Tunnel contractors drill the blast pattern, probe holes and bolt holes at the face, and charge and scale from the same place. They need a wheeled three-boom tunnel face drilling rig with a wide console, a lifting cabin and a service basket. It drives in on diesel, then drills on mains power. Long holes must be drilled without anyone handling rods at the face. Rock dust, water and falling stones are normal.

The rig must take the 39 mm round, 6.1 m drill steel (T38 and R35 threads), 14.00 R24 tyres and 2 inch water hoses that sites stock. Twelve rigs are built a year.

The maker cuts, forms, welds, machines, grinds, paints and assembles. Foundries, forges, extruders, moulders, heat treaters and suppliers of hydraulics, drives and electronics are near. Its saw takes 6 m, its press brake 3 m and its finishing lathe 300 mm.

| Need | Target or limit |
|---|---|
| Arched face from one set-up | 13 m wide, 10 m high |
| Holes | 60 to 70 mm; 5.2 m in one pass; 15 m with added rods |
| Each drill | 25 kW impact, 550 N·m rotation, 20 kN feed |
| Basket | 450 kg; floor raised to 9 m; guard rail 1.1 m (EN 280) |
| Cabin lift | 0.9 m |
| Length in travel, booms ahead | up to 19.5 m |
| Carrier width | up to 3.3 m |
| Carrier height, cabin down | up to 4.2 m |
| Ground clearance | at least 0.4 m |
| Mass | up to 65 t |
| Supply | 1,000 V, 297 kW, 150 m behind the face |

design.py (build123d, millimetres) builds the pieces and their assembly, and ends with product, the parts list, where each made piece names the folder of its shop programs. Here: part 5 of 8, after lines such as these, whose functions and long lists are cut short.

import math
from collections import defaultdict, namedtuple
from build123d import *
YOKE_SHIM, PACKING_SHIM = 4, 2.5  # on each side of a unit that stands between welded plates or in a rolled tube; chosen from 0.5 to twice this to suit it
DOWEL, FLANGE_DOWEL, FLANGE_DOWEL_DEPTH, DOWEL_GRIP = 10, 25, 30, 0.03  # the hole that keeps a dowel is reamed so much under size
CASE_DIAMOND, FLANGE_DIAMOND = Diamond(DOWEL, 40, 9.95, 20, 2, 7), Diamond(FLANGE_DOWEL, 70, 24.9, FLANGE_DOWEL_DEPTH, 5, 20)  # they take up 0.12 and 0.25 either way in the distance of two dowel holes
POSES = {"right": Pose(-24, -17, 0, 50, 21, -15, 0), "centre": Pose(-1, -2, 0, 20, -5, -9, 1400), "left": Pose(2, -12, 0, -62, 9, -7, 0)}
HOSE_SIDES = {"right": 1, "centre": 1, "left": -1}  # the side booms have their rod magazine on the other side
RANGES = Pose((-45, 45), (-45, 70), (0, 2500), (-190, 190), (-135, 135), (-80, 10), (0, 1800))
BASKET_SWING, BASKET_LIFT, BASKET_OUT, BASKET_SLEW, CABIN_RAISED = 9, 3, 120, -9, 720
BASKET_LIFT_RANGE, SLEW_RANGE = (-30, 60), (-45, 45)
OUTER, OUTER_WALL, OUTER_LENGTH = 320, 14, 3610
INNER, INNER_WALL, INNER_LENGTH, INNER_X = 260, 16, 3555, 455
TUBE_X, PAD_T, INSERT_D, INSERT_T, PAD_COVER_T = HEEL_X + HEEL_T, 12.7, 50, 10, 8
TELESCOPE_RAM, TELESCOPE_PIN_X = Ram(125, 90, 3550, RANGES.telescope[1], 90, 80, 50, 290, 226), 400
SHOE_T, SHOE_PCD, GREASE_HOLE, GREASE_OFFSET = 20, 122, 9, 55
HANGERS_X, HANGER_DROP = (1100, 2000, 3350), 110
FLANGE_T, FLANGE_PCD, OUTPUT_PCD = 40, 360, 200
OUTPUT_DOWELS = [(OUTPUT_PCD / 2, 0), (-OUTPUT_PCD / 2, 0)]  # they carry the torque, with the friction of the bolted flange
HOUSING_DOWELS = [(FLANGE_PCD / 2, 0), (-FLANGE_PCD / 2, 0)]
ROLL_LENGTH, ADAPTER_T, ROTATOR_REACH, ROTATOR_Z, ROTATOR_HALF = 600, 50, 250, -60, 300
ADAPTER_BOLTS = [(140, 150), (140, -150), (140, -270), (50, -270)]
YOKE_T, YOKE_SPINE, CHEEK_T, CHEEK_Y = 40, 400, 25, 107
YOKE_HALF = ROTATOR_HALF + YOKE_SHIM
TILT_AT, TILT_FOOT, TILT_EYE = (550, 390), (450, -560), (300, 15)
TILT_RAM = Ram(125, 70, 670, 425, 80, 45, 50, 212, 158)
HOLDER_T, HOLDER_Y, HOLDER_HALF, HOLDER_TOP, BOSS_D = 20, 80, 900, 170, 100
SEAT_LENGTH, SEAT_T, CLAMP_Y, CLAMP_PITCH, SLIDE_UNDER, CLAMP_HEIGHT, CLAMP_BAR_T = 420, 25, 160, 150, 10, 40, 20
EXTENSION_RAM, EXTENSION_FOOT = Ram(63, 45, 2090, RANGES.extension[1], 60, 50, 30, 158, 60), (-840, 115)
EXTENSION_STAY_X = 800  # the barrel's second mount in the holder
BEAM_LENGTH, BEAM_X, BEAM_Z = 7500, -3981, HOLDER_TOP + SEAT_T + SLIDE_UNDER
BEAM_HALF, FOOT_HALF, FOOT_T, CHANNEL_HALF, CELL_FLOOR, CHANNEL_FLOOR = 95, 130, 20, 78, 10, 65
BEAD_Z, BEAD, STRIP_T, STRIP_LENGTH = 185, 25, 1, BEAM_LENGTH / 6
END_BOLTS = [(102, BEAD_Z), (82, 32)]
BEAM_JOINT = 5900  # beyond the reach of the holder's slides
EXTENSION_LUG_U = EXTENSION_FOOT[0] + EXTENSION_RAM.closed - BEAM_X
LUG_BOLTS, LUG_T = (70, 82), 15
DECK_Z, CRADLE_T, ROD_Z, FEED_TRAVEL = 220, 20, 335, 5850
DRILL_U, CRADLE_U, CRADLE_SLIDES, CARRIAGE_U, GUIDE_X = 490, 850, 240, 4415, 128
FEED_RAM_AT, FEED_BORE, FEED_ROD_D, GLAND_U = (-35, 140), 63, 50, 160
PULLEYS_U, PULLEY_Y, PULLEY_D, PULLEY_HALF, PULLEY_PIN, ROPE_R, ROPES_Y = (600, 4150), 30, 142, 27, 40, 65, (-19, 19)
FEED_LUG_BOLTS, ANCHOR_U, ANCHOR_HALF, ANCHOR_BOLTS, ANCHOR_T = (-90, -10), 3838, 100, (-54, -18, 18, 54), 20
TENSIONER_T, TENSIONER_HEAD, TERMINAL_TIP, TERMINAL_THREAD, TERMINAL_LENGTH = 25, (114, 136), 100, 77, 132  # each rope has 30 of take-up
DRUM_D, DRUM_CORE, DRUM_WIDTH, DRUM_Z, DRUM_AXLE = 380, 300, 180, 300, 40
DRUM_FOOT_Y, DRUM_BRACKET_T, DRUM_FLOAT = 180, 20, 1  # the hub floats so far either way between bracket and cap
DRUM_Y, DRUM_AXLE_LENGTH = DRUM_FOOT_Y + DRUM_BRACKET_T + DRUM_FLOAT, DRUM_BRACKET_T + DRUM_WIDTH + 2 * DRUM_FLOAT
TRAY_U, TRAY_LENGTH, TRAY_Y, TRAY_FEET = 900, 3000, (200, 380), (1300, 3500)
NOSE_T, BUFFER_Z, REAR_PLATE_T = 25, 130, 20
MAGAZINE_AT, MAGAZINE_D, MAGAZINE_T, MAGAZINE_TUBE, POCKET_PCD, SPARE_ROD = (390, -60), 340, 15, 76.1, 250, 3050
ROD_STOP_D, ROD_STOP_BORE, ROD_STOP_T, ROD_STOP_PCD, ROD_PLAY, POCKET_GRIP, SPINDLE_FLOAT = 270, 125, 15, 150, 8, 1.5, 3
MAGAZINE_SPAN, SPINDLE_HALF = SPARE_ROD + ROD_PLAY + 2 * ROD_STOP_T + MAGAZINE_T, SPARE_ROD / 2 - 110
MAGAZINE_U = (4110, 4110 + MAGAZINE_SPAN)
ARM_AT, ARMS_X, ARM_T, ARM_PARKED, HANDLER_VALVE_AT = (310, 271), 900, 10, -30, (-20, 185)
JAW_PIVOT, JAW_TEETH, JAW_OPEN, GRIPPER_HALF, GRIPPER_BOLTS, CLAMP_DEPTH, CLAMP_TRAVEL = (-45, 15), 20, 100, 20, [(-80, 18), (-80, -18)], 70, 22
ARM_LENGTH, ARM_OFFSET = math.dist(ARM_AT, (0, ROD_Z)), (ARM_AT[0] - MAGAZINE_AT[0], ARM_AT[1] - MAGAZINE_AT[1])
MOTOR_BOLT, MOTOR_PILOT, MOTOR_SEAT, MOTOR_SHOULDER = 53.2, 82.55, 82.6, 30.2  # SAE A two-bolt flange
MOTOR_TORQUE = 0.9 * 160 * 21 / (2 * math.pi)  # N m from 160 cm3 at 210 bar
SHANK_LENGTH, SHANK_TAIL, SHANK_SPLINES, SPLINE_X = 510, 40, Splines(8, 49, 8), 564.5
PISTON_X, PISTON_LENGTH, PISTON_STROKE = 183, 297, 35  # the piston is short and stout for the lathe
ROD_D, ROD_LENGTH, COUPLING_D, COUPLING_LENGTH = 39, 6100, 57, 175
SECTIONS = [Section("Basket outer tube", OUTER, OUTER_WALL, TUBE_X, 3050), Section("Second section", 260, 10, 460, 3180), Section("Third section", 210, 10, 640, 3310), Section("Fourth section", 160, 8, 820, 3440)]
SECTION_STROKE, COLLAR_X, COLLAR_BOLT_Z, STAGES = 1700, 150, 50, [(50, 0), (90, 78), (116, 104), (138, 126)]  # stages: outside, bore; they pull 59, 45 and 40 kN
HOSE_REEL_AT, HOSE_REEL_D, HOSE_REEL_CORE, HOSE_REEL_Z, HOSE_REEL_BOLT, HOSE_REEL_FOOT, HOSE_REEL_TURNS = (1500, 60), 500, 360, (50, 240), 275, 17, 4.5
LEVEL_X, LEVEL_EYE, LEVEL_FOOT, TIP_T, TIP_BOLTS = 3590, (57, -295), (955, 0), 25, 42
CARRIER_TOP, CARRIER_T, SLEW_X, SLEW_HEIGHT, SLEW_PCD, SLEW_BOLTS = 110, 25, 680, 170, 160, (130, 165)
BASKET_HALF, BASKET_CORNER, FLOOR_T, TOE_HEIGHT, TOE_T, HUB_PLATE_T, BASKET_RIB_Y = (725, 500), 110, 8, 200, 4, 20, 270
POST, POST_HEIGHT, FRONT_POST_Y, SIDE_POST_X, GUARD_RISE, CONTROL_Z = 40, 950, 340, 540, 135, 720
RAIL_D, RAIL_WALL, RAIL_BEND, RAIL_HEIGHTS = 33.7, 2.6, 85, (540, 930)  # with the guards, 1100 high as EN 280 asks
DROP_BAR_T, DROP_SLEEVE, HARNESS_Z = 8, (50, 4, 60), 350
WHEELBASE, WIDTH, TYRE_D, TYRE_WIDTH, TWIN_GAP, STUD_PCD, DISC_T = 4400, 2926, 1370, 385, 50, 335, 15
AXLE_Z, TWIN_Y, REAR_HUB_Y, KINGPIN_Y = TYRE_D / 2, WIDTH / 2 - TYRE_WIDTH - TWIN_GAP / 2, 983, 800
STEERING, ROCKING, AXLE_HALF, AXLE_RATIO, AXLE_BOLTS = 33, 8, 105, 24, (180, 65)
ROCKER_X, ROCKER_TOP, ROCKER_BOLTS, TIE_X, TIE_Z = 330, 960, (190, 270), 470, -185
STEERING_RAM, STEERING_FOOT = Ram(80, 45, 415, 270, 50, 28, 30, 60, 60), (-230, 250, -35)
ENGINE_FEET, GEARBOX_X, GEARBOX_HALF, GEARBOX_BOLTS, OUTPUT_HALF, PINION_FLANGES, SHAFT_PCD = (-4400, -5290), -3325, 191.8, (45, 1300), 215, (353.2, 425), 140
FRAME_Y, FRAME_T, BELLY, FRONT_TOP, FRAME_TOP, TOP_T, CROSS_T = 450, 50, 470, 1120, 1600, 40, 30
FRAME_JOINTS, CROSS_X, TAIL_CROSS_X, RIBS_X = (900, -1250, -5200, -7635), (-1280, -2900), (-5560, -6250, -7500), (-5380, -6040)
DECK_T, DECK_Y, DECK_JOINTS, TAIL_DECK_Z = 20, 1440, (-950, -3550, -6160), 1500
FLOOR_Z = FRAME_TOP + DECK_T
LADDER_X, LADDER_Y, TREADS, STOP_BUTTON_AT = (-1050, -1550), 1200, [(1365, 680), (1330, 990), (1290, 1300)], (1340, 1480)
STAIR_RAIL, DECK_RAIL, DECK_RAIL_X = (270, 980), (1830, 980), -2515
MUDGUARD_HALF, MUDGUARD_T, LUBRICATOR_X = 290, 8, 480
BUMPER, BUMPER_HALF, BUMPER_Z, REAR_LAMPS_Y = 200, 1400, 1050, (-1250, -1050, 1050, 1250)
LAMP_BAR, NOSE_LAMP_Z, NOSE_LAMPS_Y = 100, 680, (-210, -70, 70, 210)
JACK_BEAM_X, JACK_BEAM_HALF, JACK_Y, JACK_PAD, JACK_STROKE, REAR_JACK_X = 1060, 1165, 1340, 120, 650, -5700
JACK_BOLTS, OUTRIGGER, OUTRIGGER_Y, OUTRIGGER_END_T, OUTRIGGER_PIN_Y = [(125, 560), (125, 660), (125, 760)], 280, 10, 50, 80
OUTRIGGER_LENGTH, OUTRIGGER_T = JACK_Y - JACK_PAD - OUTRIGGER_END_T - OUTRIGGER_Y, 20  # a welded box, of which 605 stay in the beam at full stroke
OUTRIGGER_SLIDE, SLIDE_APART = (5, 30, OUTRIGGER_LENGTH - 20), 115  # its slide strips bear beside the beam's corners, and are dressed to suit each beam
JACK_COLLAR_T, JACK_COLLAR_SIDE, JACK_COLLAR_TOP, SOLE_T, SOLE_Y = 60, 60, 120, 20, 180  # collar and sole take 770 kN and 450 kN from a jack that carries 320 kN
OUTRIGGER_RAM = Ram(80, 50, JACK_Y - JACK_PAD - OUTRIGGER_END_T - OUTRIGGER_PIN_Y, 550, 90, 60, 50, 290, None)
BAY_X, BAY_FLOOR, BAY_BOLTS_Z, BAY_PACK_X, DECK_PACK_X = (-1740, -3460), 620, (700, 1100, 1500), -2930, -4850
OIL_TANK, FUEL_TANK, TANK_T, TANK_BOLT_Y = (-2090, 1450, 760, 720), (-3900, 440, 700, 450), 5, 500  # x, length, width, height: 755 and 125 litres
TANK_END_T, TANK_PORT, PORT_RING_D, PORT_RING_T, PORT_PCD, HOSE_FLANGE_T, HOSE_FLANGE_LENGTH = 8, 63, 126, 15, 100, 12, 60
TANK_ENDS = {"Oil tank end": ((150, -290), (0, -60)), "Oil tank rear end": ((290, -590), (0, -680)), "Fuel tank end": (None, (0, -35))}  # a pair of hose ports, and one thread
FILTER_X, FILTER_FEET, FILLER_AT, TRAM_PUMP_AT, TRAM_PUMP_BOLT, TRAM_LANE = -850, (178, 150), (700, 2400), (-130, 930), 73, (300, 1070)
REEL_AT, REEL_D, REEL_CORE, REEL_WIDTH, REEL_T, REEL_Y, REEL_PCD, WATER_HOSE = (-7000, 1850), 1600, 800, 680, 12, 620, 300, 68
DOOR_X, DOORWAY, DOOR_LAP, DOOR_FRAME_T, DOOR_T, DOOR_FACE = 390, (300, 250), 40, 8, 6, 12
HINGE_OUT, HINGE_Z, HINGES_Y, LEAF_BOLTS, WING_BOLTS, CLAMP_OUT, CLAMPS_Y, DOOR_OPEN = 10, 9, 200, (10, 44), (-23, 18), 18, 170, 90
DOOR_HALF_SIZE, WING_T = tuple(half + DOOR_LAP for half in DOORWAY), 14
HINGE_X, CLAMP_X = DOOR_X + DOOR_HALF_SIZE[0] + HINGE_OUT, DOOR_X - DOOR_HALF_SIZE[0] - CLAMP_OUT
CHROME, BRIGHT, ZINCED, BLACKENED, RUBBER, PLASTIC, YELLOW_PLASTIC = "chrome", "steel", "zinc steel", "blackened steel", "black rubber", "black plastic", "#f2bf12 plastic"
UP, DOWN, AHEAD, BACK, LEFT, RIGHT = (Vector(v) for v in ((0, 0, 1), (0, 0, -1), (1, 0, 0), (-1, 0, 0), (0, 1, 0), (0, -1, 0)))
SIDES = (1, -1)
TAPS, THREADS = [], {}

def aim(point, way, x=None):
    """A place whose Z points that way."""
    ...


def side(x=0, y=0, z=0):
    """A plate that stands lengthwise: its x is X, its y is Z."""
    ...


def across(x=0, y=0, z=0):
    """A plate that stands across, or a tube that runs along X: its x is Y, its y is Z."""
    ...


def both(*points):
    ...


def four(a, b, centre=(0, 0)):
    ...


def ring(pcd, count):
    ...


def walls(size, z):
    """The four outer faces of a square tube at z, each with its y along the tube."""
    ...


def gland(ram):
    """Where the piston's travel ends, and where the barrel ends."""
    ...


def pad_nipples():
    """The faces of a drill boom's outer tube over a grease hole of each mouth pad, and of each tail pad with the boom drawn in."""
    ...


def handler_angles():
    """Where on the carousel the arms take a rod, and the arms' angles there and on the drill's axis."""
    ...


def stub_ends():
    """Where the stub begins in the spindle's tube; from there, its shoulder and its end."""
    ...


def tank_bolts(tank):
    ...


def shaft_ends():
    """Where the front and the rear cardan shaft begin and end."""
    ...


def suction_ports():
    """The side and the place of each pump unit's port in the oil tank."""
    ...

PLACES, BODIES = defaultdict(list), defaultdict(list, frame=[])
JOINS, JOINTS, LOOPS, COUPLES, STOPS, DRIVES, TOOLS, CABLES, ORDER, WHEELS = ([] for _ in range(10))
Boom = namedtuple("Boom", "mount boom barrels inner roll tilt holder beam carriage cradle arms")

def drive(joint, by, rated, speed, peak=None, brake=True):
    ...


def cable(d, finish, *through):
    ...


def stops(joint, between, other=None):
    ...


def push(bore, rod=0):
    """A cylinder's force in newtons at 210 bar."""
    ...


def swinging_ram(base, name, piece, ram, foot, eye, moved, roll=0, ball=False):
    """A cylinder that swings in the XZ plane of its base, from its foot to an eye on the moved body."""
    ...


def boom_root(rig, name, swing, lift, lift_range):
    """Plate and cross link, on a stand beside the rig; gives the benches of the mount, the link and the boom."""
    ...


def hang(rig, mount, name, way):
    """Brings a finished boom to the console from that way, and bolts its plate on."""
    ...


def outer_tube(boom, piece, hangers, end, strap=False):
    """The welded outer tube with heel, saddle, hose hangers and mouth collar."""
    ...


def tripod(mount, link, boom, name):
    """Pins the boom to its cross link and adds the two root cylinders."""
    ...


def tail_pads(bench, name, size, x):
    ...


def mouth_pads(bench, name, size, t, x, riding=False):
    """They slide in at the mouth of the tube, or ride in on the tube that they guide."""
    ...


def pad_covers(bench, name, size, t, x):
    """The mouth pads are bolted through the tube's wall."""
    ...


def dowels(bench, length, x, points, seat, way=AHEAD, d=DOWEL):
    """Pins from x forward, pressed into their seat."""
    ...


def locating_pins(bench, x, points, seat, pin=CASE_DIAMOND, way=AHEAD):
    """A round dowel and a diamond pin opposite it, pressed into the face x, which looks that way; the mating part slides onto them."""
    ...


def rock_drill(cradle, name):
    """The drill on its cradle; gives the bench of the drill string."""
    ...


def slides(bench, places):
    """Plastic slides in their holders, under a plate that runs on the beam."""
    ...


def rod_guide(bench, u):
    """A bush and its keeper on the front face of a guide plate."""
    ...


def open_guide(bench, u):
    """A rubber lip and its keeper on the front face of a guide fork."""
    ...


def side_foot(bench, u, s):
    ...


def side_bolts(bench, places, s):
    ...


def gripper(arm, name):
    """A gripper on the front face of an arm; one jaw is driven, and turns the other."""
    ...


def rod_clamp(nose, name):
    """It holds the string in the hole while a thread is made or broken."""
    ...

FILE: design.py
def magazine(beam, name, s):
    """The carousel of extension rods on side s of a beam, and the arms that swing a rod to the drill; gives the arms' bench."""
    (rear, front), (pocket, *swing) = MAGAZINE_U, handler_angles()
    middle, half, back, axes = (rear + front) / 2, SPINDLE_HALF, rear - MAGAZINE_T / 2, [(s * y, z) for y, z in (MAGAZINE_AT, ARM_AT)]

    def end(u, way, travel):
        aside = beam.aside()
        disc = aside.put("Magazine end", aim((u, *axes[0]), AHEAD * s, LEFT * s))
        JOINS.append([side_foot(aside, u, s), disc, "weld"])
        inward = BACK if u == front else AHEAD
        face = lambda axis: aim(Vector(u, *axis) + inward * (MAGAZINE_T / 2), inward, LEFT)
        if u == front:
            aside.put("Magazine bush", *map(face, axes), way=inward, travel=30, press=disc)
        stop = aside.at(face(axes[0]))
        stop.put("Rod stop", travel=30)
        stop.bolts(10, 30, [(a, b, ROD_STOP_T) for a, b in ring(ROD_STOP_PCD, 4)], UP)
        beam.fit(aside, f"{name} magazine end {u}", way, travel)
        side_bolts(beam, [u], s)

    def spindle(joint, axis, arms=()):
        motor = [beam.place("Magazine motor", across(back, *axis)), joint.place("Magazine motor shaft", across(back - middle))]
        beam.step(motor, BACK, 95)
        beam.bolts(12, 35, [(back - 14, axis[0], axis[1] + t * MOTOR_BOLT) for t in SIDES], BACK, "Cap screw")
        drive(joint, motor, MOTOR_TORQUE, 45)
        aside = joint.aside()
        tube = aside.put("Magazine tube", across())
        for x in arms:
            aside.put("Transfer arm", aim((x, 0, 0), AHEAD, RIGHT * s), way=AHEAD * math.copysign(1, x), travel=600, weld=tube)
        flanges = [aside.put("Magazine flange", across(t * (half + 6)), way=AHEAD * t, weld=tube) for t in SIDES]
        start, _, length = stub_ends()
        aside.put("Magazine stub", across(start), way=AHEAD, weld=flanges[0])
        aside.put("Magazine hub", across(back + MOTOR_SHOULDER - middle), way=BACK, weld=flanges[1])
        aside.put("Grease nipple", across(start + length), way=AHEAD, travel=15)
        return aside

    end(rear, LEFT * s, 200)
    valve = beam.at(aim((back, s * (MAGAZINE_AT[0] + HANDLER_VALVE_AT[0]), MAGAZINE_AT[1] + HANDLER_VALVE_AT[1]), BACK, LEFT))
    valve.put("Handler valve", travel=50)
    valve.bolts(10, 80, [(x, y, 65) for x, y in both((35, 0))], UP)
    carousel = spindle(beam.joint(f"{name} magazine", "hinge", AHEAD * s, now=pocket - 22.5, at=Pos(middle, *axes[0])), axes[0])
    wheels = [carousel.put("Star wheel", across(t * (half + 22)), way=AHEAD * t) for t in SIDES]
    for t in SIDES:
        carousel.bolts(10, 30, [(t * (half + 32), y, z) for y, z in ring(140, 2)], AHEAD * t)
    carousel.put("Extension rod 10 ft", *(across(0, s * y, z) for y, z in ring(POCKET_PCD, 8)[::2]), way=AHEAD, travel=SPARE_ROD + 100, clamp=wheels)
    beam.fit(carousel, f"{name} carousel", [AHEAD * 90, LEFT * s * 400])
    grippers = {f"{name} {place} gripper": t * ARMS_X for place, t in zip(("front", "rear"), SIDES)}
    arms = beam.joint(f"{name} rod arms", "hinge", AHEAD * s, swing, ARM_PARKED, Pos(middle, *axes[1]), after=dict.fromkeys(grippers, JAW_OPEN))
    arms = spindle(arms, axes[1], grippers.values())
    for joint, x in grippers.items():
        gripper(arms.at(aim((x + ARM_T / 2 + GRIPPER_HALF, s * ARM_LENGTH, 0), AHEAD, LEFT * s)), joint)
    beam.fit(arms, f"{name} rod arms", [AHEAD * 90, LEFT * s * 400])
    end(front, [AHEAD * 100, LEFT * s * 400], None)
    return arms


def rope_tensioner(seat, name):
    """On the floor of the beam's channel, with the terminals of the four ropes."""
    aside, (near, far) = seat.aside(), TENSIONER_HEAD
    aside.put("Rope tensioner")
    for way in (AHEAD, BACK):
        for y in ROPES_Y:
            along = aside.at(aim(LEFT * y, way, LEFT))
            end = along.aside()
            terminal = end.put("Rope terminal", Pos(0, 0, TERMINAL_TIP))
            end.put("Nut M12", Pos(0, 0, far) * Rot(0, 0, 30), way=DOWN, travel=50)
            along.fit(end, terminal.lower(), UP, 40)
        aside.put("Nut M12", *(aim(way * near + LEFT * y, -way, UP) for y in ROPES_Y), way=[way * -18, UP * 50])
    seat.fit(aside, f"{name} rope tensioner")
    seat.bolts(12, 35, [(x, 0, TENSIONER_T / 2) for x in ANCHOR_BOLTS], UP)


def feed(extension, name, hose_side):
    """The beam with its drive, cradle, drill and guides; gives the benches of beam, carriage and cradle."""
    beam = extension.at(Pos(BEAM_X, 0, BEAM_Z)).aside()
    s, rear = hose_side, beam.put("Rear beam", across())
    lengths = [rear, beam.put("Front beam", across(), way=AHEAD, weld=rear)]
    for t in SIDES:
        for k in range(round(BEAM_LENGTH / STRIP_LENGTH)):
            u = (k + 0.5) * STRIP_LENGTH
            beam.put("Guide strip", aim((u, 0, 0), AHEAD * t, LEFT * t), way=LEFT * t, travel=60, snap=lengths if abs(u - BEAM_JOINT) < STRIP_LENGTH / 2 else lengths[u > BEAM_JOINT])
    rope_tensioner(beam.at(Pos(ANCHOR_U, PULLEY_Y, CHANNEL_FLOOR + TENSIONER_T / 2)), name)
    beam.put("Rear end plate", across(-REAR_PLATE_T / 2), way=BACK)
    beam.bolts(12, 40, [(-REAR_PLATE_T, y, z) for y, z in both(*END_BOLTS)], BACK)

    # The barrel carries both sheaves and the carriage; the ropes pull the cradle twice as far.
    # Two compacted 8 mm ropes pull each way: they break at 2 x 58 kN, against 33 kN at stall.
    carriage, cradle = beam.joint(f"{name} carriage", "slide", AHEAD, (0, FEED_TRAVEL / 2)), beam.joint(f"{name} feed", "slide", AHEAD, (0, FEED_TRAVEL))
    moving = carriage.aside()
    ram = [moving.place("Feed barrel", Pos(0, *FEED_RAM_AT)), beam.place("Feed rod", Pos(0, *FEED_RAM_AT))]
    moving.step(ram)
    moving.put("Rope sheave", *(aim((u, PULLEY_Y, FEED_RAM_AT[1]), LEFT) for u in PULLEYS_U), way=LEFT, travel=40)
    for u in PULLEYS_U:
        moving.cap(PULLEY_PIN, (u, PULLEY_Y + PULLEY_HALF + 0.2, FEED_RAM_AT[1]), LEFT)
    beam.fit(moving, f"{name} feed cylinder")
    beam.bolts(20, 50, [(-REAR_PLATE_T, *FEED_RAM_AT)], BACK)
    welding, top = carriage.aside(), DECK_Z + CRADLE_T
    deck = welding.put("Carriage", Pos(CARRIAGE_U, 0, DECK_Z + CRADLE_T / 2))
    welding.put("Middle guide" if name == "centre" else "Guide fork", across(CARRIAGE_U + GUIDE_X - 10, 0, ROD_Z), weld=deck)
    bracket = welding.put("Drum bracket", side(CARRIAGE_U, s * (DRUM_FOOT_Y + DRUM_BRACKET_T / 2), DRUM_Z) * Rot(0, 0, 90), way=LEFT * s, weld=deck)
    welding.put("Drum axle", aim((CARRIAGE_U, s * DRUM_FOOT_Y, DRUM_Z), LEFT * s), way=LEFT * s, weld=bracket)
    (rod_guide if name == "centre" else open_guide)(welding, CARRIAGE_U + GUIDE_X)
    beam.fit(welding, f"{name} carriage plate")
    carriage.put("Gland plate", Pos(GLAND_U, 0, DECK_Z + CRADLE_T / 2))
    carriage.bolts(12, 40, [(u + x, FEED_RAM_AT[0], top) for u in (GLAND_U, CARRIAGE_U) for x in FEED_LUG_BOLTS], UP)
    slides(carriage, [GLAND_U, CARRIAGE_U])
    drum = carriage.joint(f"{name} hose drum", "hinge", LEFT, at=Pos(CARRIAGE_U, s * (DRUM_Y + DRUM_WIDTH / 2), DRUM_Z)).aside()
    hub, core = drum.put("Drum hub", side()), drum.put("Drum core", side(), way=LEFT)
    for t in SIDES:
        drum.put("Drum disc", side(0, t * (DRUM_WIDTH / 2 - 13)), way=LEFT * t, weld=[hub, core])
    beam.fit(drum, f"{name} drum", LEFT * s, 160)
    carriage.cap(DRUM_AXLE, (CARRIAGE_U, s * (DRUM_FOOT_Y + DRUM_AXLE_LENGTH), DRUM_Z), LEFT * s)
    sledge = cradle.aside()
    sledge.put("Cradle", Pos(CRADLE_U, 0, DECK_Z + CRADLE_T / 2))
    sledge.put("Rope anchor", Pos(CRADLE_U, PULLEY_Y, DECK_Z - ANCHOR_T / 2), way=DOWN)
    sledge.bolts(12, 40, [(CRADLE_U + x, PULLEY_Y, DECK_Z - ANCHOR_T) for x in ANCHOR_BOLTS], DOWN)
    string = rock_drill(sledge, name).within(beam)
    beam.fit(sledge, f"{name} cradle")
    slides(cradle, [CRADLE_U - CRADLE_SLIDES, CRADLE_U + CRADLE_SLIDES])
    COUPLES.append({"follows": cradle.body, "drive": carriage.body, "ratio": 2, "cable": True})
    drive(carriage, ram, push(FEED_BORE), 250)
    stops(carriage, ram)
    for sheave_u, way in zip(PULLEYS_U, (-1, 1)):
        low, high, centre = FEED_RAM_AT[1] - ROPE_R, FEED_RAM_AT[1] + ROPE_R, FEED_RAM_AT[1]
        for y in (PULLEY_Y + beside for beside in ROPES_Y):
            cable(8, "steel", beam.lead((ANCHOR_U + way * (TERMINAL_TIP + TERMINAL_LENGTH), y, CHANNEL_FLOOR + TENSIONER_T / 2), AHEAD * way), carriage.lead((sheave_u, y, low), AHEAD * way), carriage.lead((sheave_u + way * ROPE_R, y, centre), UP),
                  carriage.lead((sheave_u, y, high), BACK * way), cradle.lead((CRADLE_U + way * ANCHOR_HALF, y, DECK_Z - ANCHOR_T / 2), BACK * way))

    nose = beam.aside()
    nose.put("Centre nose plate" if name == "centre" else "Nose plate", across(BEAM_LENGTH + NOSE_T / 2))
    if name == "centre":
        rod_guide(nose, BEAM_LENGTH + NOSE_T)
    else:
        rod_clamp(nose.at(across(BEAM_LENGTH + NOSE_T, 0, ROD_Z)), name)
    beam.fit(nose, f"{name} nose", AHEAD)
    beam.bolts(12, 50, [(BEAM_LENGTH + NOSE_T, y, z) for y, z in both(*END_BOLTS)], AHEAD, "Cap screw")
    beam.put("Nose pad", across(BEAM_LENGTH + NOSE_T, 0, BUFFER_Z), way=AHEAD)
    beam.bolts(20, 50, [(BEAM_LENGTH, 0, BUFFER_Z)], BACK)
    start = PISTON_X + PISTON_LENGTH + SHANK_LENGTH
    string.put("Drill rod", across(start), way=AHEAD, travel=6200)
    bit = string.put("Button bit", across(start + ROD_LENGTH), way=AHEAD, travel=200)
    TOOLS.append({"on": bit, "at": list(string.point(start + ROD_LENGTH + 50, 0, 0)), "payload_kg": 0})

    welding = beam.aside()
    foot = welding.put("Extension lug plate", Pos(EXTENSION_LUG_U, 0, -LUG_T / 2))
    welding.put("Extension ear", *(side(EXTENSION_LUG_U, t * (EXTENSION_RAM.eye_width + 2 + LUG_T) / 2, EXTENSION_FOOT[1] - BEAM_Z) * Rot(0, 0, -90) for t in SIDES), way=DOWN, weld=foot)
    beam.fit(welding, f"{name} extension lug", DOWN)
    beam.bolts(12, 40, [(x, y, -LUG_T) for x, y in four(*LUG_BOLTS, (EXTENSION_LUG_U, 0))], DOWN)
    welding = beam.aside()
    tray = welding.put("Hose tray", across(TRAY_U + TRAY_LENGTH / 2, s * sum(TRAY_Y) / 2, 100))
    for u in TRAY_FEET:
        arm = welding.put("Tray arm", aim((u, 0, 0), AHEAD * s, LEFT * s), way=DOWN, weld=tray)
        JOINS.append([side_foot(welding, u, s), arm, "weld"])
    beam.fit(welding, f"{name} hose tray", LEFT * s)
    side_bolts(beam, TRAY_FEET, s)
    extension.fit(beam, f"{name} feed unit", UP, 300)
    return beam, carriage, cradle


def tilt_boss(bench, cheeks):
    boss = bench.put("Tilt boss", side(), way=LEFT, travel=210, weld=cheeks)
    for s in SIDES:
        bench.put("Tilt bush", aim((0, s * (HOLDER_Y + HOLDER_T), 0), LEFT * s), way=LEFT * s, travel=70, press=boss)


def drill_boom(rig, name):
    """One of the three booms, from the console to the bit; gives its benches by name."""
    pose, hose_side = POSES[name], HOSE_SIDES[name]
    mount, link, boom = boom_root(rig, name, pose.swing, pose.lift, RANGES.lift)
    tubes, end = boom.aside(), TUBE_X + OUTER_LENGTH
    outer_tube(tubes, "Outer tube", HANGERS_X, end, strap=True)
    inner = tubes.joint(f"{name} telescope", "slide", AHEAD, RANGES.telescope, pose.telescope)
    eye = TELESCOPE_PIN_X + TELESCOPE_RAM.closed
    ram = [tubes.place("Telescope barrel", Pos(TELESCOPE_PIN_X, 0, 0)), inner.place("Telescope rod", Pos(eye, 0, 0))]
    shod, face = tubes.aside(), TELESCOPE_PIN_X + gland(TELESCOPE_RAM)[1]
    shod.step(ram)
    for s in SIDES:
        shod.put("Cylinder shoe", across(face + SHOE_T / 2) * Rot(0, 0, 90 - 90 * s), way=UP * s)
    shod.bolts(10, 50, [(face + SHOE_T, y, z) for y, z in ring(SHOE_PCD, 4)], AHEAD, then=[UP, DOWN])
    tubes.fit(shod, f"{name} telescope cylinder", AHEAD, OUTER_LENGTH)
    tubes.pin("Anchor pin", TELESCOPE_RAM.pin, OUTER, (TELESCOPE_PIN_X, 0, 0), LEFT, headed=False)
    welding, flange = inner.aside(), INNER_X + INNER_LENGTH
    welding.put("Tube flange", across(flange + FLANGE_T / 2), way=AHEAD, weld=welding.put("Inner tube", across(INNER_X)))
    tail_pads(welding, "Boom", INNER, INNER_X)
    mouth_pads(tubes.within(welding), "Boom", OUTER, OUTER_WALL, end, riding=True)
    tubes.fit(welding, f"{name} inner tube", AHEAD, INNER_LENGTH)
    pad_covers(tubes, "Boom", OUTER, OUTER_WALL, end)
    for face in pad_nipples():
        tubes.at(across(TUBE_X) * face.location).put("Grease nipple", travel=15)
    inner.pin("Telescope pin", TELESCOPE_RAM.pin, INNER, (eye, 0, 0), LEFT)
    boom.fit(tubes, f"{name} boom tubes", AHEAD)
    drive(inner, ram, push(TELESCOPE_RAM.bore), 200)
    stops(inner, ram)
    barrels = tripod(mount, link, boom, name)

    inner = inner.within(boom)
    roll = inner.joint(f"{name} roll-over", "hinge", AHEAD, RANGES.roll, pose.roll, Pos(flange + FLANGE_T, 0, 0))
    unit = [inner.place("Roll housing", across(flange + FLANGE_T)), roll.place("Roll shaft", across())]
    inner.step(unit, AHEAD)
    for y, z in HOUSING_DOWELS:
        dowels(inner, 70, flange, [(y, z)], unit[0], [BACK * 75, LEFT * (2 * y)], FLANGE_DOWEL)
    inner.bolts(20, 70, [(flange, y, z) for y, z in ring(FLANGE_PCD, 8)], BACK, then=[UP, DOWN, LEFT, RIGHT])
    drive(roll, unit, 36000, 15)
    adapter = roll.aside()
    locating_pins(adapter, ROLL_LENGTH, OUTPUT_DOWELS, adapter.put("Head adapter", across(ROLL_LENGTH + ADAPTER_T / 2)), FLANGE_DIAMOND, BACK)
    roll.fit(adapter, f"{name} head adapter", AHEAD)
    roll.bolts(20, 80, [(ROLL_LENGTH + ADAPTER_T, y, z) for y, z in ring(OUTPUT_PCD, 8)], AHEAD)
    axis = ROLL_LENGTH + ADAPTER_T + ROTATOR_REACH
    yoke = roll.joint(f"{name} feed rotation", "hinge", UP, RANGES.rotation, pose.rotation, Pos(axis, 0, 0))
    unit = [roll.place("Rotator housing", Pos(axis, 0, ROTATOR_Z)), yoke.place("Rotator shaft", Pos(0, 0, ROTATOR_Z))]
    roll.step(unit, AHEAD)
    roll.bolts(20, 80, [(ROLL_LENGTH, y, z) for y, z in both(*ADAPTER_BOLTS)], BACK, then=[LEFT, RIGHT])
    drive(yoke, unit, 36000, 15)
    welding = yoke.aside()
    web = welding.put("Yoke web", across(YOKE_SPINE + 30, 0, 10))
    cheeks = [welding.put("Yoke cheek", side(0, s * (CHEEK_Y + CHEEK_T / 2)), way=LEFT * s, weld=web) for s in SIDES]
    welding.put("Yoke plate", *(Pos(0, 0, ROTATOR_Z + s * (YOKE_HALF + YOKE_T / 2)) for s in SIDES), way=BACK, weld=cheeks)
    yoke.fit(welding, f"{name} yoke", AHEAD)
    yoke.put("Yoke shim", *(Pos(0, 0, ROTATOR_Z + s * (YOKE_HALF - YOKE_SHIM / 2)) for s in SIDES), way=LEFT)
    for s in SIDES:
        yoke.put("Dowel 25x70", *(aim((x, y, ROTATOR_Z + s * (ROTATOR_HALF - FLANGE_DOWEL_DEPTH)), UP * s) for x, y in OUTPUT_DOWELS), way=UP * s, travel=75, press=unit[1])
        yoke.bolts(20, 70, [(x, y, ROTATOR_Z + s * (YOKE_HALF + YOKE_T)) for x, y in ring(OUTPUT_PCD, 8)], UP * s)

    holder = yoke.joint(f"{name} tilt", "hinge", RIGHT, RANGES.tilt, pose.tilt, Pos(TILT_AT[0], 0, TILT_AT[1]))
    welding, seats = holder.aside(), [s * (HOLDER_HALF - SEAT_LENGTH / 2) for s in SIDES]
    plates = welding.put("Holder seat", *(Pos(x, 0, HOLDER_TOP + SEAT_T / 2) for x in seats))
    tilt_boss(welding, welding.put("Holder side", *(side(0, s * (HOLDER_Y + HOLDER_T / 2)) for s in SIDES), way=DOWN, weld=plates))
    extension = holder.joint(f"{name} extension", "slide", AHEAD, RANGES.extension, pose.extension)
    foot, eye = (EXTENSION_FOOT[0], 0, EXTENSION_FOOT[1]), (EXTENSION_FOOT[0] + EXTENSION_RAM.closed, 0, EXTENSION_FOOT[1])
    ram = [holder.place("Extension barrel", Pos(foot)), extension.place("Extension rod", Pos(eye))]
    welding.step(ram, AHEAD, 2 * HOLDER_HALF)
    welding.pin("Extension pin", EXTENSION_RAM.pin, 2 * (HOLDER_Y + HOLDER_T), foot, LEFT)
    for s in SIDES:
        welding.bolts(16, 40, [(EXTENSION_STAY_X, s * (HOLDER_Y + HOLDER_T), EXTENSION_FOOT[1])], LEFT * s)
    drive(extension, ram, push(EXTENSION_RAM.bore), 200)
    stops(extension, ram)
    foot, top = (TILT_FOOT[0], 0, TILT_FOOT[1]), (TILT_EYE[0], 0, TILT_EYE[1])
    barrel, ram = swinging_ram(yoke, f"{name} tilt", "Tilt", TILT_RAM, foot, holder.point(top), holder)
    yoke.step(ram, AHEAD)
    yoke.pin("Tilt pin", TILT_RAM.pin, 2 * (CHEEK_Y + CHEEK_T), foot, LEFT)
    holder.fit(welding, f"{name} holder")
    yoke.pin("Tilt pin", TILT_RAM.pin, 2 * (CHEEK_Y + CHEEK_T), (TILT_AT[0], 0, TILT_AT[1]), LEFT)
    holder.pin("Tilt eye pin", TILT_RAM.pin, 2 * (HOLDER_Y + HOLDER_T), top, LEFT)
    drive(holder, ram, push(TILT_RAM.bore) * 0.25, 10)

    beam, carriage, cradle = feed(extension, name, hose_side)
    deck = HOLDER_TOP + SEAT_T
    for s in SIDES:
        holder.put("Beam slide", *(aim((x, 0, deck), AHEAD * s, LEFT * s) for x in seats), way=LEFT * s, travel=100)
        holder.put("Clamp bar", *(Pos(x, 0, deck + CLAMP_HEIGHT + CLAMP_BAR_T / 2) * Rot(0, 0, 90 - 90 * s) for x in seats), way=LEFT * s, travel=100)
    holder.bolts(16, 85, [(x + k * CLAMP_PITCH, s * CLAMP_Y, HOLDER_TOP) for x in seats for k in (-1, 0, 1) for s in SIDES], DOWN, then=[LEFT, RIGHT])
    extension.pin("Extension eye pin", EXTENSION_RAM.pin, EXTENSION_RAM.eye_width + 2 + 2 * LUG_T, eye, LEFT)
    arms = None if name == "centre" else magazine(beam.within(mount), name, -hose_side)
    hang(rig, mount, name, {"right": RIGHT, "centre": AHEAD, "left": LEFT}[name])
    return Boom(mount, boom, barrels, inner, roll, barrel, holder, beam, carriage, cradle, arms)


def copies(piece, shape):
    """Every copy of a piece at its place."""
    THREADS[piece] = TAPS[:]
    TAPS.clear()
    return [place * shape for place in PLACES[piece]]


def basket(slew):
    """The welded basket; its floor's underside lies on z = 0."""
    (a, b), floor_top = (h - POST / 2 for h in BASKET_HALF), FLOOR_T
    floor = slew.put("Basket floor", Pos(0, 0, FLOOR_T / 2))
    slew.put("Basket hub plate", Pos(0, 0, -HUB_PLATE_T / 2), way=DOWN, weld=floor)
    slew.put("Basket rib", *(side(0, s * BASKET_RIB_Y) for s in SIDES), way=DOWN, weld=floor)
    middle = slew.put("Basket post", *(Pos(0, s * b, floor_top) for s in SIDES), weld=floor)
    ends = {s: slew.put("Basket post", *(Pos(s * x, t * y, floor_top) for x, y in ((a, FRONT_POST_Y), (SIDE_POST_X, b)) for t in SIDES), weld=floor) for s in SIDES}
    for s in SIDES:
        slew.put("Toe board", Rot(0, 0, 90 - 90 * s), way=AHEAD * s, travel=800, weld=[floor, *ends[s]])
    (low, high), half_turn = RAIL_HEIGHTS, Rot(0, 0, 180)
    knee = slew.put("Basket rail", Pos(0, 0, low), way=AHEAD, travel=800, weld=[*middle, *ends[1]])
    slew.put("Entrance rail", Pos(0, 0, low) * half_turn, way=BACK, travel=800, weld=[middle[1], *ends[-1]])
    seat, under = low + RAIL_D / 2 + DROP_BAR_T, high - math.sqrt((RAIL_D / 2) ** 2 - ((RAIL_D + POST - DROP_SLEEVE[0]) / 2) ** 2)
    lifted = slew.joint("basket drop bar", "slide", UP, (0, under - DROP_SLEEVE[2] - seat), holds_by="hand").aside()
    bar = lifted.put("Drop bar", Pos(-SIDE_POST_X / 2, b, seat - DROP_BAR_T / 2))
    sleeves = lifted.put("Drop bar sleeve", Pos(0, b, seat), Pos(-SIDE_POST_X, b, seat), weld=bar)
    slew.fit(lifted, "drop bar", UP, 450)
    rails = [slew.put("Basket rail", Pos(0, 0, high) * Rot(0, 0, 90 - 90 * s), way=AHEAD * s, travel=800, weld=[*middle, *ends[s]]) for s in SIDES]
    stops(lifted, (bar, knee), (sleeves[1], rails[1]))
    top = floor_top + POST_HEIGHT
    for s, piece in zip(SIDES, ("Hand guard", "Rear guard")):
        stays = slew.put("Guard stay", *(Pos(s * a, t * FRONT_POST_Y, top + (GUARD_RISE - RAIL_D / 2 - 80) / 2) for t in SIDES))
        JOINS.extend([stay, post, "weld"] for stay, post in zip(stays, ends[s]))
        slew.put(piece, Pos(0, 0, top) * Rot(0, 0, 90 - 90 * s), weld=[*middle, *stays])
    wall = POST / 2 - a
    for t, post in zip(SIDES, ends[-1]):
        slew.put("Harness eye", side(wall + 35, t * FRONT_POST_Y, HARNESS_Z), way=AHEAD, travel=50, weld=post)
    slew.put("Control plate", across(wall + 3, 0, CONTROL_Z - 90), travel=700, weld=ends[-1][:2])
    slew.put("Basket control", across(wall + 6, 0, CONTROL_Z), travel=700)
    slew.bolts(10, 20, [(wall, y, CONTROL_Z) for y, _ in both((150, 0))], BACK)

def basket_boom(rig):
    mount, link, boom = boom_root(rig, "basket", BASKET_SWING, BASKET_LIFT, BASKET_LIFT_RANGE)
    benches, nest = [boom], boom.aside()
    for k in range(1, len(SECTIONS)):
        benches.append(benches[-1].within(nest).joint(f"basket stage {k}", "slide", AHEAD, (0, SECTION_STROKE), BASKET_OUT))
    for bench, (piece, size, _, rear, front) in zip(benches[1:], SECTIONS[1:]):
        aside = bench.aside()
        tube = aside.put(piece, across(rear))
        if bench is benches[-1]:
            aside.put("Tip plug", across(front - 15), way=AHEAD, weld=tube)
        else:
            aside.put(f"{piece} collar", across(front - 25), way=AHEAD, weld=tube)
        tail_pads(aside, piece, size, rear)
        nest.fit(aside, piece.lower(), AHEAD, 2700)
    stages = [bench.place(piece) for bench, piece in zip(benches, ("Stage rod", "First stage", "Second stage", "Third stage"))]
    shimmed = nest.aside()
    shimmed.step(stages)
    for bench, (_, size, wall, rear, _) in zip(benches[1:], SECTIONS[1:]):
        for s in SIDES:
            bench.within(shimmed).put("Packing shim", side(rear + COLLAR_X, s * ((size - PACKING_SHIM) / 2 - wall)), way=LEFT * s, travel=100)
    nest.fit(shimmed, "basket cylinder", BACK, 2800)
    for k, bench in enumerate(benches[1:], 1):
        for s in SIDES:
            bench.put("Bolt M16x30", *(aim((SECTIONS[k].rear + COLLAR_X, s * SECTIONS[k].size / 2, t * COLLAR_BOLT_Z), LEFT * s) for t in SIDES), way=LEFT * s, travel=90)
        drive(bench, stages[k - 1:k + 1], push(STAGES[k][1]), 100)
        stops(bench, stages[k - 1:k + 1])
    tubes = boom.aside()
    outer_tube(tubes, SECTIONS[0].piece, HANGERS_X[:1], SECTIONS[0].front)
    tubes.fit(nest, "basket sections", AHEAD, 2900)
    tubes.pin("Anchor pin", TELESCOPE_RAM.pin, OUTER, (TELESCOPE_PIN_X, 0, 0), LEFT, headed=False)
    for bench, outer, inner in zip(benches, SECTIONS, SECTIONS[1:]):
        for fitting in (mouth_pads, pad_covers):
            fitting(bench.within(tubes), inner.piece, outer.size, outer.wall, outer.front)
    flank = tubes.at(aim((HOSE_REEL_AT[0], OUTER / 2, HOSE_REEL_AT[1]), LEFT, AHEAD))
    drum = flank.joint("basket hose reel", "hinge", UP)
    flank.step([flank.place("Hose reel stand"), drum.place("Hose reel drum")])
    flank.bolts(12, 30, [(x, y, HOSE_REEL_FOOT) for x, y in both((HOSE_REEL_BOLT, 0))], UP)
    boom.fit(tubes, "basket boom tubes", AHEAD)
    barrels = tripod(mount, link, boom, "basket")

    tip, end = benches[-1].within(mount), SECTIONS[-1].front
    welding = tip.at(Pos(LEVEL_X, 0, 0)).aside()
    back = welding.put("Tip plate", across(end + TIP_T / 2 - LEVEL_X))
    tilt_boss(welding, welding.put("Tip cheek", *(side(0, s * (HOLDER_Y + HOLDER_T / 2)) for s in SIDES), way=AHEAD, weld=back))
    tip.fit(welding, "basket boom tip", AHEAD)
    tip.bolts(16, 50, [(end + TIP_T, y, z) for y, z in four(TIP_BOLTS, TIP_BOLTS)], AHEAD, then=[UP, DOWN])
    level = tip.joint("basket level", "hinge", RIGHT, [-v for v in BASKET_LIFT_RANGE[::-1]], -BASKET_LIFT, Pos(LEVEL_X, 0, 0))
    welding = level.aside()
    deck = welding.put("Carrier plate", Pos(SLEW_X, 0, CARRIER_TOP + CARRIER_T / 2))
    welding.put("Carrier cheek", *(side(0, s * (CHEEK_Y + CHEEK_T / 2)) for s in SIDES), way=DOWN, weld=deck)
    level.fit(welding, "basket carrier", AHEAD)
    level.pin("Tilt pin", TILT_RAM.pin, 2 * (CHEEK_Y + CHEEK_T), (0, 0, 0), LEFT)
    foot, eye = (LEVEL_FOOT[0], 0, LEVEL_FOOT[1]), (LEVEL_X + LEVEL_EYE[0], 0, LEVEL_EYE[1])
    barrel, ram = swinging_ram(level, "basket level", "Tilt", TILT_RAM, foot, tip.point(eye), tip, roll=180)
    level.step(ram, DOWN)
    level.pin("Tilt pin", TILT_RAM.pin, 2 * (CHEEK_Y + CHEEK_T), foot, LEFT)
    tip.pin("Tilt eye pin", TILT_RAM.pin, 2 * (HOLDER_Y + HOLDER_T), eye, LEFT)
    drive(level, ram, push(TILT_RAM.bore, TILT_RAM.rod) * 0.25, 6)
    seat = CARRIER_TOP + CARRIER_T
    slew = level.joint("basket slew", "hinge", UP, SLEW_RANGE, BASKET_SLEW, Pos(SLEW_X, 0, seat))
    unit = [level.place("Slew housing", Pos(SLEW_X, 0, seat)), slew.place("Slew shaft")]
    level.step(unit)
    level.bolts(16, 50, [(x, y, seat + 25) for x, y in four(*SLEW_BOLTS, (SLEW_X, 0))], UP)
    drive(slew, unit, 4000, 10)
    welding = slew.at(Pos(0, 0, SLEW_HEIGHT + HUB_PLATE_T)).aside()
    basket(welding)
    slew.fit(welding, "basket")
    welding.within(mount).bolts(16, 50, [(x, y, FLOOR_T) for x, y in ring(SLEW_PCD, 6)], UP)
    hang(rig, mount, "basket", UP)
    TOOLS.append({"on": "Basket floor-1", "at": list(welding.point(0, 0, FLOOR_T)), "payload_kg": 450})
    return boom, barrels, drum, tip, barrel, level, welding


def frame(rig):
    """The welded frame with its decks, bays, stairs and jack beam."""
    y, sides = FRAME_Y - FRAME_T / 2, {}
    crosses = rig.put("Cross plate", *(across(x) for x in CROSS_X))
    rocker = rig.put("Rocker seat", Pos(-WHEELBASE, 0, ROCKER_TOP + TOP_T / 2))
    tails = rig.put("Tail cross plate", *(across(x) for x in TAIL_CROSS_X))
    tail_deck = rig.put("Tail deck", Pos(0, 0, TAIL_DECK_Z - DECK_T / 2), weld=tails[1:])
    for s in SIDES:
        middle = rig.put("Middle frame side", side(0, s * y), way=LEFT * s, weld=[*crosses, rocker])
        sides[s] = (rig.put("Front frame side", side(0, s * y), way=LEFT * s, weld=middle), middle, rig.put("Tail frame side", side(0, s * y), way=LEFT * s, weld=[middle, *tails, tail_deck]))
        rig.put("Axle seat", Pos(0, s * y, AXLE_Z + AXLE_HALF + TOP_T / 2), way=DOWN, weld=sides[s][0])
    fronts = [sides[s][0] for s in SIDES]
    top = rig.put("Front top plate", Pos(0, 0, FRONT_TOP + TOP_T / 2), travel=600, weld=fronts)
    beam = rig.put("Jack beam", side(JACK_BEAM_X, JACK_BEAM_HALF, BELLY + OUTER / 2), way=AHEAD, weld=fronts)
    rig.put("Frame nose", across(FRAME_JOINTS[0] + 30 + CROSS_T / 2), way=AHEAD, weld=[top, beam, *fronts])
    rig.put("Lamp bar", side(JACK_BEAM_X + OUTER / 2, 0, NOSE_LAMP_Z), way=AHEAD, weld=beam)
    rig.put("Bumper", side(FRAME_JOINTS[3] - BUMPER / 2, BUMPER_HALF, BUMPER_Z), way=BACK, weld=[sides[s][2] for s in SIDES])
    for s, hand in zip(SIDES, ("Left", "Right")):
        out, (_, middle, tail) = LEFT * s, sides[s]
        level, upright = lambda z: aim((0, 0, z), UP * s, AHEAD), lambda x: aim((x, 0, 0), AHEAD * s, out)
        bay = rig.put("Bay wall", *(upright(x) for x in BAY_X), way=out, weld=middle)
        rig.put("Bay floor", level(BAY_FLOOR - DECK_T / 2), way=DOWN, weld=[middle, *bay])
        ribs = rig.put("Deck rib", *(upright(x) for x in RIBS_X), way=out, weld=tail)
        deck = rig.put("Front deck", level(FRAME_TOP + DECK_T / 2), weld=[middle, *bay])
        rig.put(f"{hand} rear deck", Pos(0, 0, FRAME_TOP + DECK_T / 2), weld=[middle, tail, deck, *ribs])
        sole = rig.put("Jack sole", Pos(JACK_BEAM_X, 0, BELLY - SOLE_T / 2) * Rot(0, 0, 90 - 90 * s), way=DOWN, weld=beam)
        rig.put("Jack collar", side(JACK_BEAM_X, s * (JACK_BEAM_HALF - JACK_COLLAR_T / 2), BELLY + OUTER / 2), weld=[beam, sole])
        guard = rig.put("Wheel guard", upright(FRAME_JOINTS[0] - 5), travel=900, weld=beam)
        rig.put("Mudguard", side(0, s * (DECK_Y - MUDGUARD_HALF)), weld=[deck, guard])
        stringers = rig.put("Stringer", upright(LADDER_X[0] + 5), upright(LADDER_X[1] - 5), way=out, weld=deck)
        rig.put("Tread", *(Pos(sum(LADDER_X) / 2, s * y, z) for y, z in TREADS), way=out, weld=stringers)
        rig.put("Stair rail", Pos(LADDER_X[0] + 50, s * (DECK_Y - 30 - STAIR_RAIL[0] / 2), FLOOR_Z) * Rot(0, 0, 90), weld=deck)
        rail = rig.put("Deck rail", Pos(DECK_RAIL_X, s * (DECK_Y - 30), FLOOR_Z), weld=deck)
        rig.put("Knee rail", across(DECK_RAIL_X, s * (DECK_Y - 30), FLOOR_Z + DECK_RAIL[1] / 2), way=out, weld=rail)
    return sides


def jack(bench, name, x, y, s):
    here = bench.at(Pos(x, s * y, 0) * Rot(0, 0, 90 - 90 * s))
    leg = here.joint(name, "slide", DOWN, (0, JACK_STROKE))
    unit = [here.place("Jack barrel"), leg.place("Jack leg")]
    here.step(unit, LEFT, 900)
    here.bolts(20, 60, [(a, 30 - JACK_PAD, z) for a, z in both(*JACK_BOLTS)], LEFT)
    drive(leg, unit, push(160), 60)
    stops(leg, unit)


def jacks(rig):
    z, end = BELLY + OUTER / 2, JACK_Y - JACK_PAD
    for s, hand in zip(SIDES, ("left", "right")):
        out = LEFT * s
        slide = rig.joint(f"{hand} outrigger", "slide", out, (0, OUTRIGGER_RAM.stroke))
        lying = lambda y: aim((JACK_BEAM_X, s * y, z), AHEAD * s, out)
        ram = [rig.place("Outrigger barrel", lying(OUTRIGGER_PIN_Y)), slide.place("Outrigger rod", lying(end - OUTRIGGER_END_T))]
        rig.step(ram, out, 1200)
        rig.pin("Anchor pin", OUTRIGGER_RAM.pin, OUTER, (JACK_BEAM_X, s * OUTRIGGER_PIN_Y, z), UP, headed=False)
        welding = slide.aside()
        faces = [welding.at(aim((JACK_BEAM_X, s * OUTRIGGER_Y, z), out, AHEAD) * face.location) for face in walls(OUTRIGGER, 0)]
        box = [faces[1].put("Outrigger flange", Pos(0, 0, -OUTRIGGER_T / 2))]
        box += [face.put("Outrigger web", Pos(0, OUTRIGGER_LENGTH / 2, -OUTRIGGER_T / 2), weld=box[0]) for face in faces[::2]]
        box.append(faces[3].put("Outrigger flange", Pos(0, 0, -OUTRIGGER_T / 2), weld=box[1:]))
        welding.put("Outrigger end", aim((JACK_BEAM_X, s * (end - OUTRIGGER_END_T / 2), 0), out, BACK * s), way=out, weld=box)
        for face, wall in zip(faces, (box[1], box[0], *box[2:])):
            apart = SLIDE_APART if face in faces[1::2] else SLIDE_APART - OUTRIGGER_T
            face.put("Outrigger slide", *(Pos(t * apart, OUTRIGGER_LENGTH / 2, OUTRIGGER_SLIDE[0] / 2) for t in SIDES), travel=30, weld=wall)
        rig.fit(welding, f"{hand} outrigger tube", out, 1100)
        slide.bolts(20, 80, [(JACK_BEAM_X, s * end, z)], out)
        drive(slide, ram, push(OUTRIGGER_RAM.bore), 100)
        stops(slide, ram)
        jack(slide, f"{hand} front jack", JACK_BEAM_X, JACK_Y, s)
        jack(rig, f"{hand} rear jack", REAR_JACK_X, FRAME_Y + JACK_PAD, s)


def wheel(bench, y, way, s):
    at = aim((0, y, 0), way, AHEAD)
    bench.step([bench.place("Wheel rim", at), tyre := bench.place("Tyre", at)], LEFT * s, 900)
    return tyre


def driveline(rig, sides):
    """Axles, diesel and cardan shafts; gives the benches of the hubs."""
    shaft = rig.joint("cardan shafts", "hinge", AHEAD, at=Pos(0, 0, AXLE_Z))
    front = {s: rig.joint(f"{hand} front wheels", "hinge", LEFT, at=Pos(0, 0, AXLE_Z)) for s, hand in zip(SIDES, ("left", "right"))}
    axle = [rig.place("Front axle housing", Pos(0, 0, AXLE_Z)), shaft.place("Front pinion"), *(front[s].place("Front hub", Rot(0, 0, 90 - 90 * s)) for s in SIDES)]
    rig.step(axle, DOWN, 600)
    rig.bolts(24, 80, [(x, y, AXLE_Z + AXLE_HALF - TOP_T) for s in SIDES for x, y in four(*AXLE_BOLTS, (0, s * (FRAME_Y - FRAME_T / 2)))], DOWN)
    COUPLES.append({"follows": shaft.body, "drive": front[1].body, "ratio": AXLE_RATIO, "between": axle[1:3], "unit": True})
    COUPLES.append({"follows": front[-1].body, "drive": shaft.body, "ratio": 1 / AXLE_RATIO, "between": [axle[3], axle[1]], "unit": True})

    rocker = rig.joint("axle rocking", "hinge", AHEAD, (-ROCKING, ROCKING), at=Pos(-WHEELBASE, 0, AXLE_Z), holds_by="load")
    housing = rocker.place("Rear axle housing")
    STOPS.extend({"joint": rocker.body, "at": s * ROCKING, "between": [housing, sides[s][1]]} for s in SIDES)
    axle = [housing, shaft.place("Rear pinion", Pos(-WHEELBASE, 0, 0)), *(rig.place("Rocker bearing", across(-WHEELBASE + s * ROCKER_X, 0, AXLE_Z)) for s in SIDES)]
    knuckles, hubs = {}, {}
    for s, hand in zip(SIDES, ("left", "right")):
        knuckles[s] = rocker.joint("steering" if s > 0 else "right kingpin", "hinge", UP, (-STEERING, STEERING) if s > 0 else None, at=Pos(0, s * KINGPIN_Y, 0))
        hubs[s] = knuckles[s].joint(f"{hand} rear wheel", "hinge", LEFT)
        unit = [knuckles[s].place(f"{hand.title()} knuckle"), hubs[s].place("Rear hub", Rot(0, 0, 90 - 90 * s))]
        drive(hubs[s], unit, 15000, 350)
        axle += unit
    tie = knuckles[1].joint("tie rod", "hinge", UP, at=Pos(-TIE_X, 0, TIE_Z))
    LOOPS.append({"between": [tie.body, knuckles[-1].body], "at": list(knuckles[-1].point(-TIE_X, 0, TIE_Z)), "axis": [0, 0, 1]})
    x, y, z = STEERING_FOOT
    _, ram = swinging_ram(rocker.at(Pos(x, y, z) * Rot(-90, 0, 0)), "steering", "Steering", STEERING_RAM, (0, 0, 0), knuckles[1].point(x, 0, z), knuckles[1])
    drive(knuckles[1], ram, push(STEERING_RAM.bore) * -x / 1000, 15)
    rig.step([*axle, tie.place("Tie rod", Pos(0, -KINGPIN_Y, 0)), *ram], DOWN, 600)
    rig.bolts(20, 80, [(x, y, ROCKER_TOP - 40) for b in ROCKER_BOLTS for x, y in four(ROCKER_X, b, (-WHEELBASE, 0))], DOWN)

    unit = [rig.place("Diesel engine"), rig.place("Transmission"), shaft.place("Output shaft", Pos(GEARBOX_X, 0, 0))]
    take_off = rig.at(aim((GEARBOX_X - GEARBOX_HALF, *TRAM_PUMP_AT), BACK, RIGHT)).aside()
    take_off.step(unit)
    take_off.put("Tramming pump", way=[UP * 30, RIGHT * 600])
    take_off.bolts(12, 40, [(0, s * TRAM_PUMP_BOLT, 18) for s in SIDES], UP, then=[AHEAD])
    rig.fit(take_off, "diesel drive", UP, 1200)
    rig.bolts(16, 50, [(x, s * TANK_BOLT_Y, FRAME_TOP) for x in ENGINE_FEET for s in SIDES], DOWN, then=[LEFT, RIGHT], reach=1100)
    rig.put("Packing shim", *(side(GEARBOX_X, s * (FRAME_Y - FRAME_T - PACKING_SHIM / 2), GEARBOX_BOLTS[1]) * Rot(0, 0, 90) for s in SIDES))
    for s in SIDES:
        rig.bolts(20, 80, [(GEARBOX_X + t * GEARBOX_BOLTS[0], s * FRAME_Y, GEARBOX_BOLTS[1]) for t in SIDES], LEFT * s)
    drive(front[1], unit[1:], 60000, 350)
    for piece, ends in zip(("Front cardan shaft", "Rear cardan shaft"), shaft_ends()):
        shaft.put(piece, way=DOWN)
        for x, way in zip(ends, SIDES):
            shaft.bolts(12, 35, [(x + 15 * way, y, z) for y, z in ring(SHAFT_PCD, 4)], AHEAD * way, then=[LEFT, RIGHT], reach=60, last=DOWN)
    return front, hubs


def wheels(front, hubs):
    for s in SIDES:
        tyres = [wheel(front[s], s * TWIN_Y, LEFT * t, s) for t in (-s, s)]
        front[s].bolts(20, 60, [(x, s * (TWIN_Y + DISC_T), z) for x, z in ring(STUD_PCD, 10)], LEFT * s)
        WHEELS.extend([front[s].body, tyre] for tyre in tyres)
        WHEELS.append([hubs[s].body, wheel(hubs[s], s * (REAR_HUB_Y - KINGPIN_Y), LEFT * s, s)])
        hubs[s].bolts(20, 50, [(x, s * (REAR_HUB_Y - KINGPIN_Y + DISC_T), z) for x, z in ring(STUD_PCD, 10)], LEFT * s)


def stand(rig, piece, x, y, z, d, length, points, under=DECK_T, way=UP, travel=900, then=()):
    """A unit on a deck, bolted from below."""
    name = rig.put(piece, Pos(x, y, z), way=way, travel=travel)
    rig.bolts(d, length, [(x + a, y + b, z - under) for a, b in points], DOWN, then=then, reach=1100)
    return name


def hose_flange(seat):
    """On a port ring; the seat's z points out of the tank."""
    seat.put("Hose flange", Pos(0, 0, PORT_RING_T), travel=120)
    seat.bolts(8, 25, [(x, y, PORT_RING_T + HOSE_FLANGE_T) for x, y in ring(PORT_PCD, 4)], UP)


def tank(rig, name, size, hanging):
    """The oil tank hangs in the frame under its plate; the fuel tank stands on its own."""
    x, length, width, height = size
    welding, face = rig.at(aim((x, 0, FLOOR_Z + 5), UP if hanging else DOWN, AHEAD)).aside(), length / 2 - 10
    lid, pieces = welding.put(f"{name} tank plate"), {1: f"{name} tank end", -1: "Oil tank rear end" if hanging else "Fuel tank end"}
    ends = {s: welding.put(piece, aim((s * (face - TANK_END_T / 2), 0, -5), AHEAD * s, LEFT * s), way=DOWN, weld=lid) for s, piece in pieces.items()}
    shell = welding.put(f"{name} tank shell", across(0, 0, -5), way=DOWN, travel=height + 10, weld=[lid, *ends.values()])
    if hanging:
        ports = [(welding.at(aim((s * face, y, z - 5), AHEAD * s, LEFT)), ends[s]) for s, piece in pieces.items() for y, z in both(TANK_ENDS[piece][0])]
        flanks = [(welding.at(aim((u - x, s * width / 2, z - FLOOR_Z - 5), LEFT * s, AHEAD)), shell) for s, u, z in suction_ports()]
    else:
        ports, flanks = [(welding.at(aim((0, 0, -height - 5), DOWN, AHEAD)), shell)], []
    for seat, wall in ports + flanks:
        seat.put("Port ring", travel=30, weld=wall)
    for seat, _ in ports:
        hose_flange(seat)
    for s, piece in pieces.items():
        y, z = TANK_ENDS[piece][1]
        welding.put("Tank fitting" if (s > 0) == hanging else "Plug M20", aim((s * face, y, z - 5), AHEAD * s), way=AHEAD * s, travel=30)
    rig.fit(welding, f"{name.lower()} tank", UP, 800)
    rig.bolts(12, 30, [(a, b, FLOOR_Z + 10) for a, b in tank_bolts(size)], UP)
    for seat, _ in flanks:
        hose_flange(seat.within(rig))


def reel(rig, name, s):
    """Gives the bench in the middle of the drum."""
    axis = rig.at(aim((REEL_AT[0], s * FRAME_Y, REEL_AT[1]), LEFT * s, AHEAD))
    rotor, face = axis.joint(name, "hinge", UP), REEL_Y - FRAME_Y
    unit = [axis.place("Reel drive"), rotor.place("Reel hub")]
    axis.step(unit)
    axis.bolts(20, 80, [(x, y, -FRAME_T) for x, y in ring(FLANGE_PCD, 6)], DOWN, then=[AHEAD, BACK], reach=250, last=RIGHT * s)
    welding = rotor.at(Pos(0, 0, face + REEL_T + REEL_WIDTH / 2)).aside()
    drum = welding.put("Reel drum")
    welding.put("Inner reel flange", Pos(0, 0, -(REEL_WIDTH + REEL_T) / 2), way=DOWN, weld=drum)
    welding.put("Outer reel flange", Pos(0, 0, (REEL_WIDTH + REEL_T) / 2), weld=drum)
    rotor.fit(welding, name)
    rotor.bolts(20, 50, [(x, y, face + REEL_T) for x, y in ring(REEL_PCD, 6)], UP)
    drive(rotor, unit, 2500, 120)
    return welding.within(rig)


def wind(drum, d, layers):
    """A hose that lies in layers on a reel."""
    quarters, leads = 4 * (REEL_WIDTH // d - 2), []
    for k in range(layers * quarters + 1):
        layer, along = divmod(k, quarters)
        spoke, r = AHEAD.rotate(Axis.Z, 90 * k), (REEL_CORE + d) / 2 + 4 + d * min(layer, layers - 1)
        leads.append(drum.lead(spoke * r + UP * ((along / quarters - 0.5) * (REEL_WIDTH - d - 8) * (-1) ** layer), UP.cross(spoke)))
    cable(d, RUBBER, *leads)


def service_doors(wall, name, piece, seat):
    """A pair of doors with gaskets, hinges and clamps; the wall's z points outward from the middle of the mullion."""
    for s, hand in zip(SIDES, ("first", "second")):
        bench = wall.at(Rot(0, 0, 90 - 90 * s))
        clamps = {f"{name} {hand} door clamp {k}": t * CLAMPS_Y for k, t in enumerate(SIDES, 1)}
        door = bench.joint(f"{name} {hand} door", "hinge", LEFT, (0, DOOR_OPEN), at=Pos(HINGE_X, 0, HINGE_Z), after=dict.fromkeys(clamps, 90))
        joint, leaf = JOINTS[-1], door.at(Pos(DOOR_X - HINGE_X, 0, DOOR_FACE - DOOR_T - HINGE_Z)).aside()
        gasket = leaf.put("Door gasket", way=DOWN, travel=20, glue=leaf.put(piece, Pos(0, 0, DOOR_T / 2)))
        door.fit(leaf, f"{name} {hand} door leaf", UP, 100)
        for y in (HINGES_Y, -HINGES_Y):
            hinge = [bench.place("Hinge leaf", Pos(HINGE_X, y, HINGE_Z)), door.place("Hinge wing", Pos(0, y, 0))]
            bench.step(hinge, UP, 60)
            bench.bolts(6, 20, [(HINGE_X + LEAF_BOLTS[0], y + t * LEAF_BOLTS[1], HINGE_Z - 1) for t in SIDES], UP)
            door.bolts(6, 20, [(WING_BOLTS[0], y + t * WING_BOLTS[1], DOOR_FACE + WING_T - HINGE_Z) for t in SIDES], UP)
        joint["holds_by"] = hinge
        stops(door, (gasket, seat), hinge)
        for clamp, y in clamps.items():
            quarter_turn(bench.at(Pos(CLAMP_X, y, 0)), clamp, "Door clamp base", "Door clamp tongue", 60)
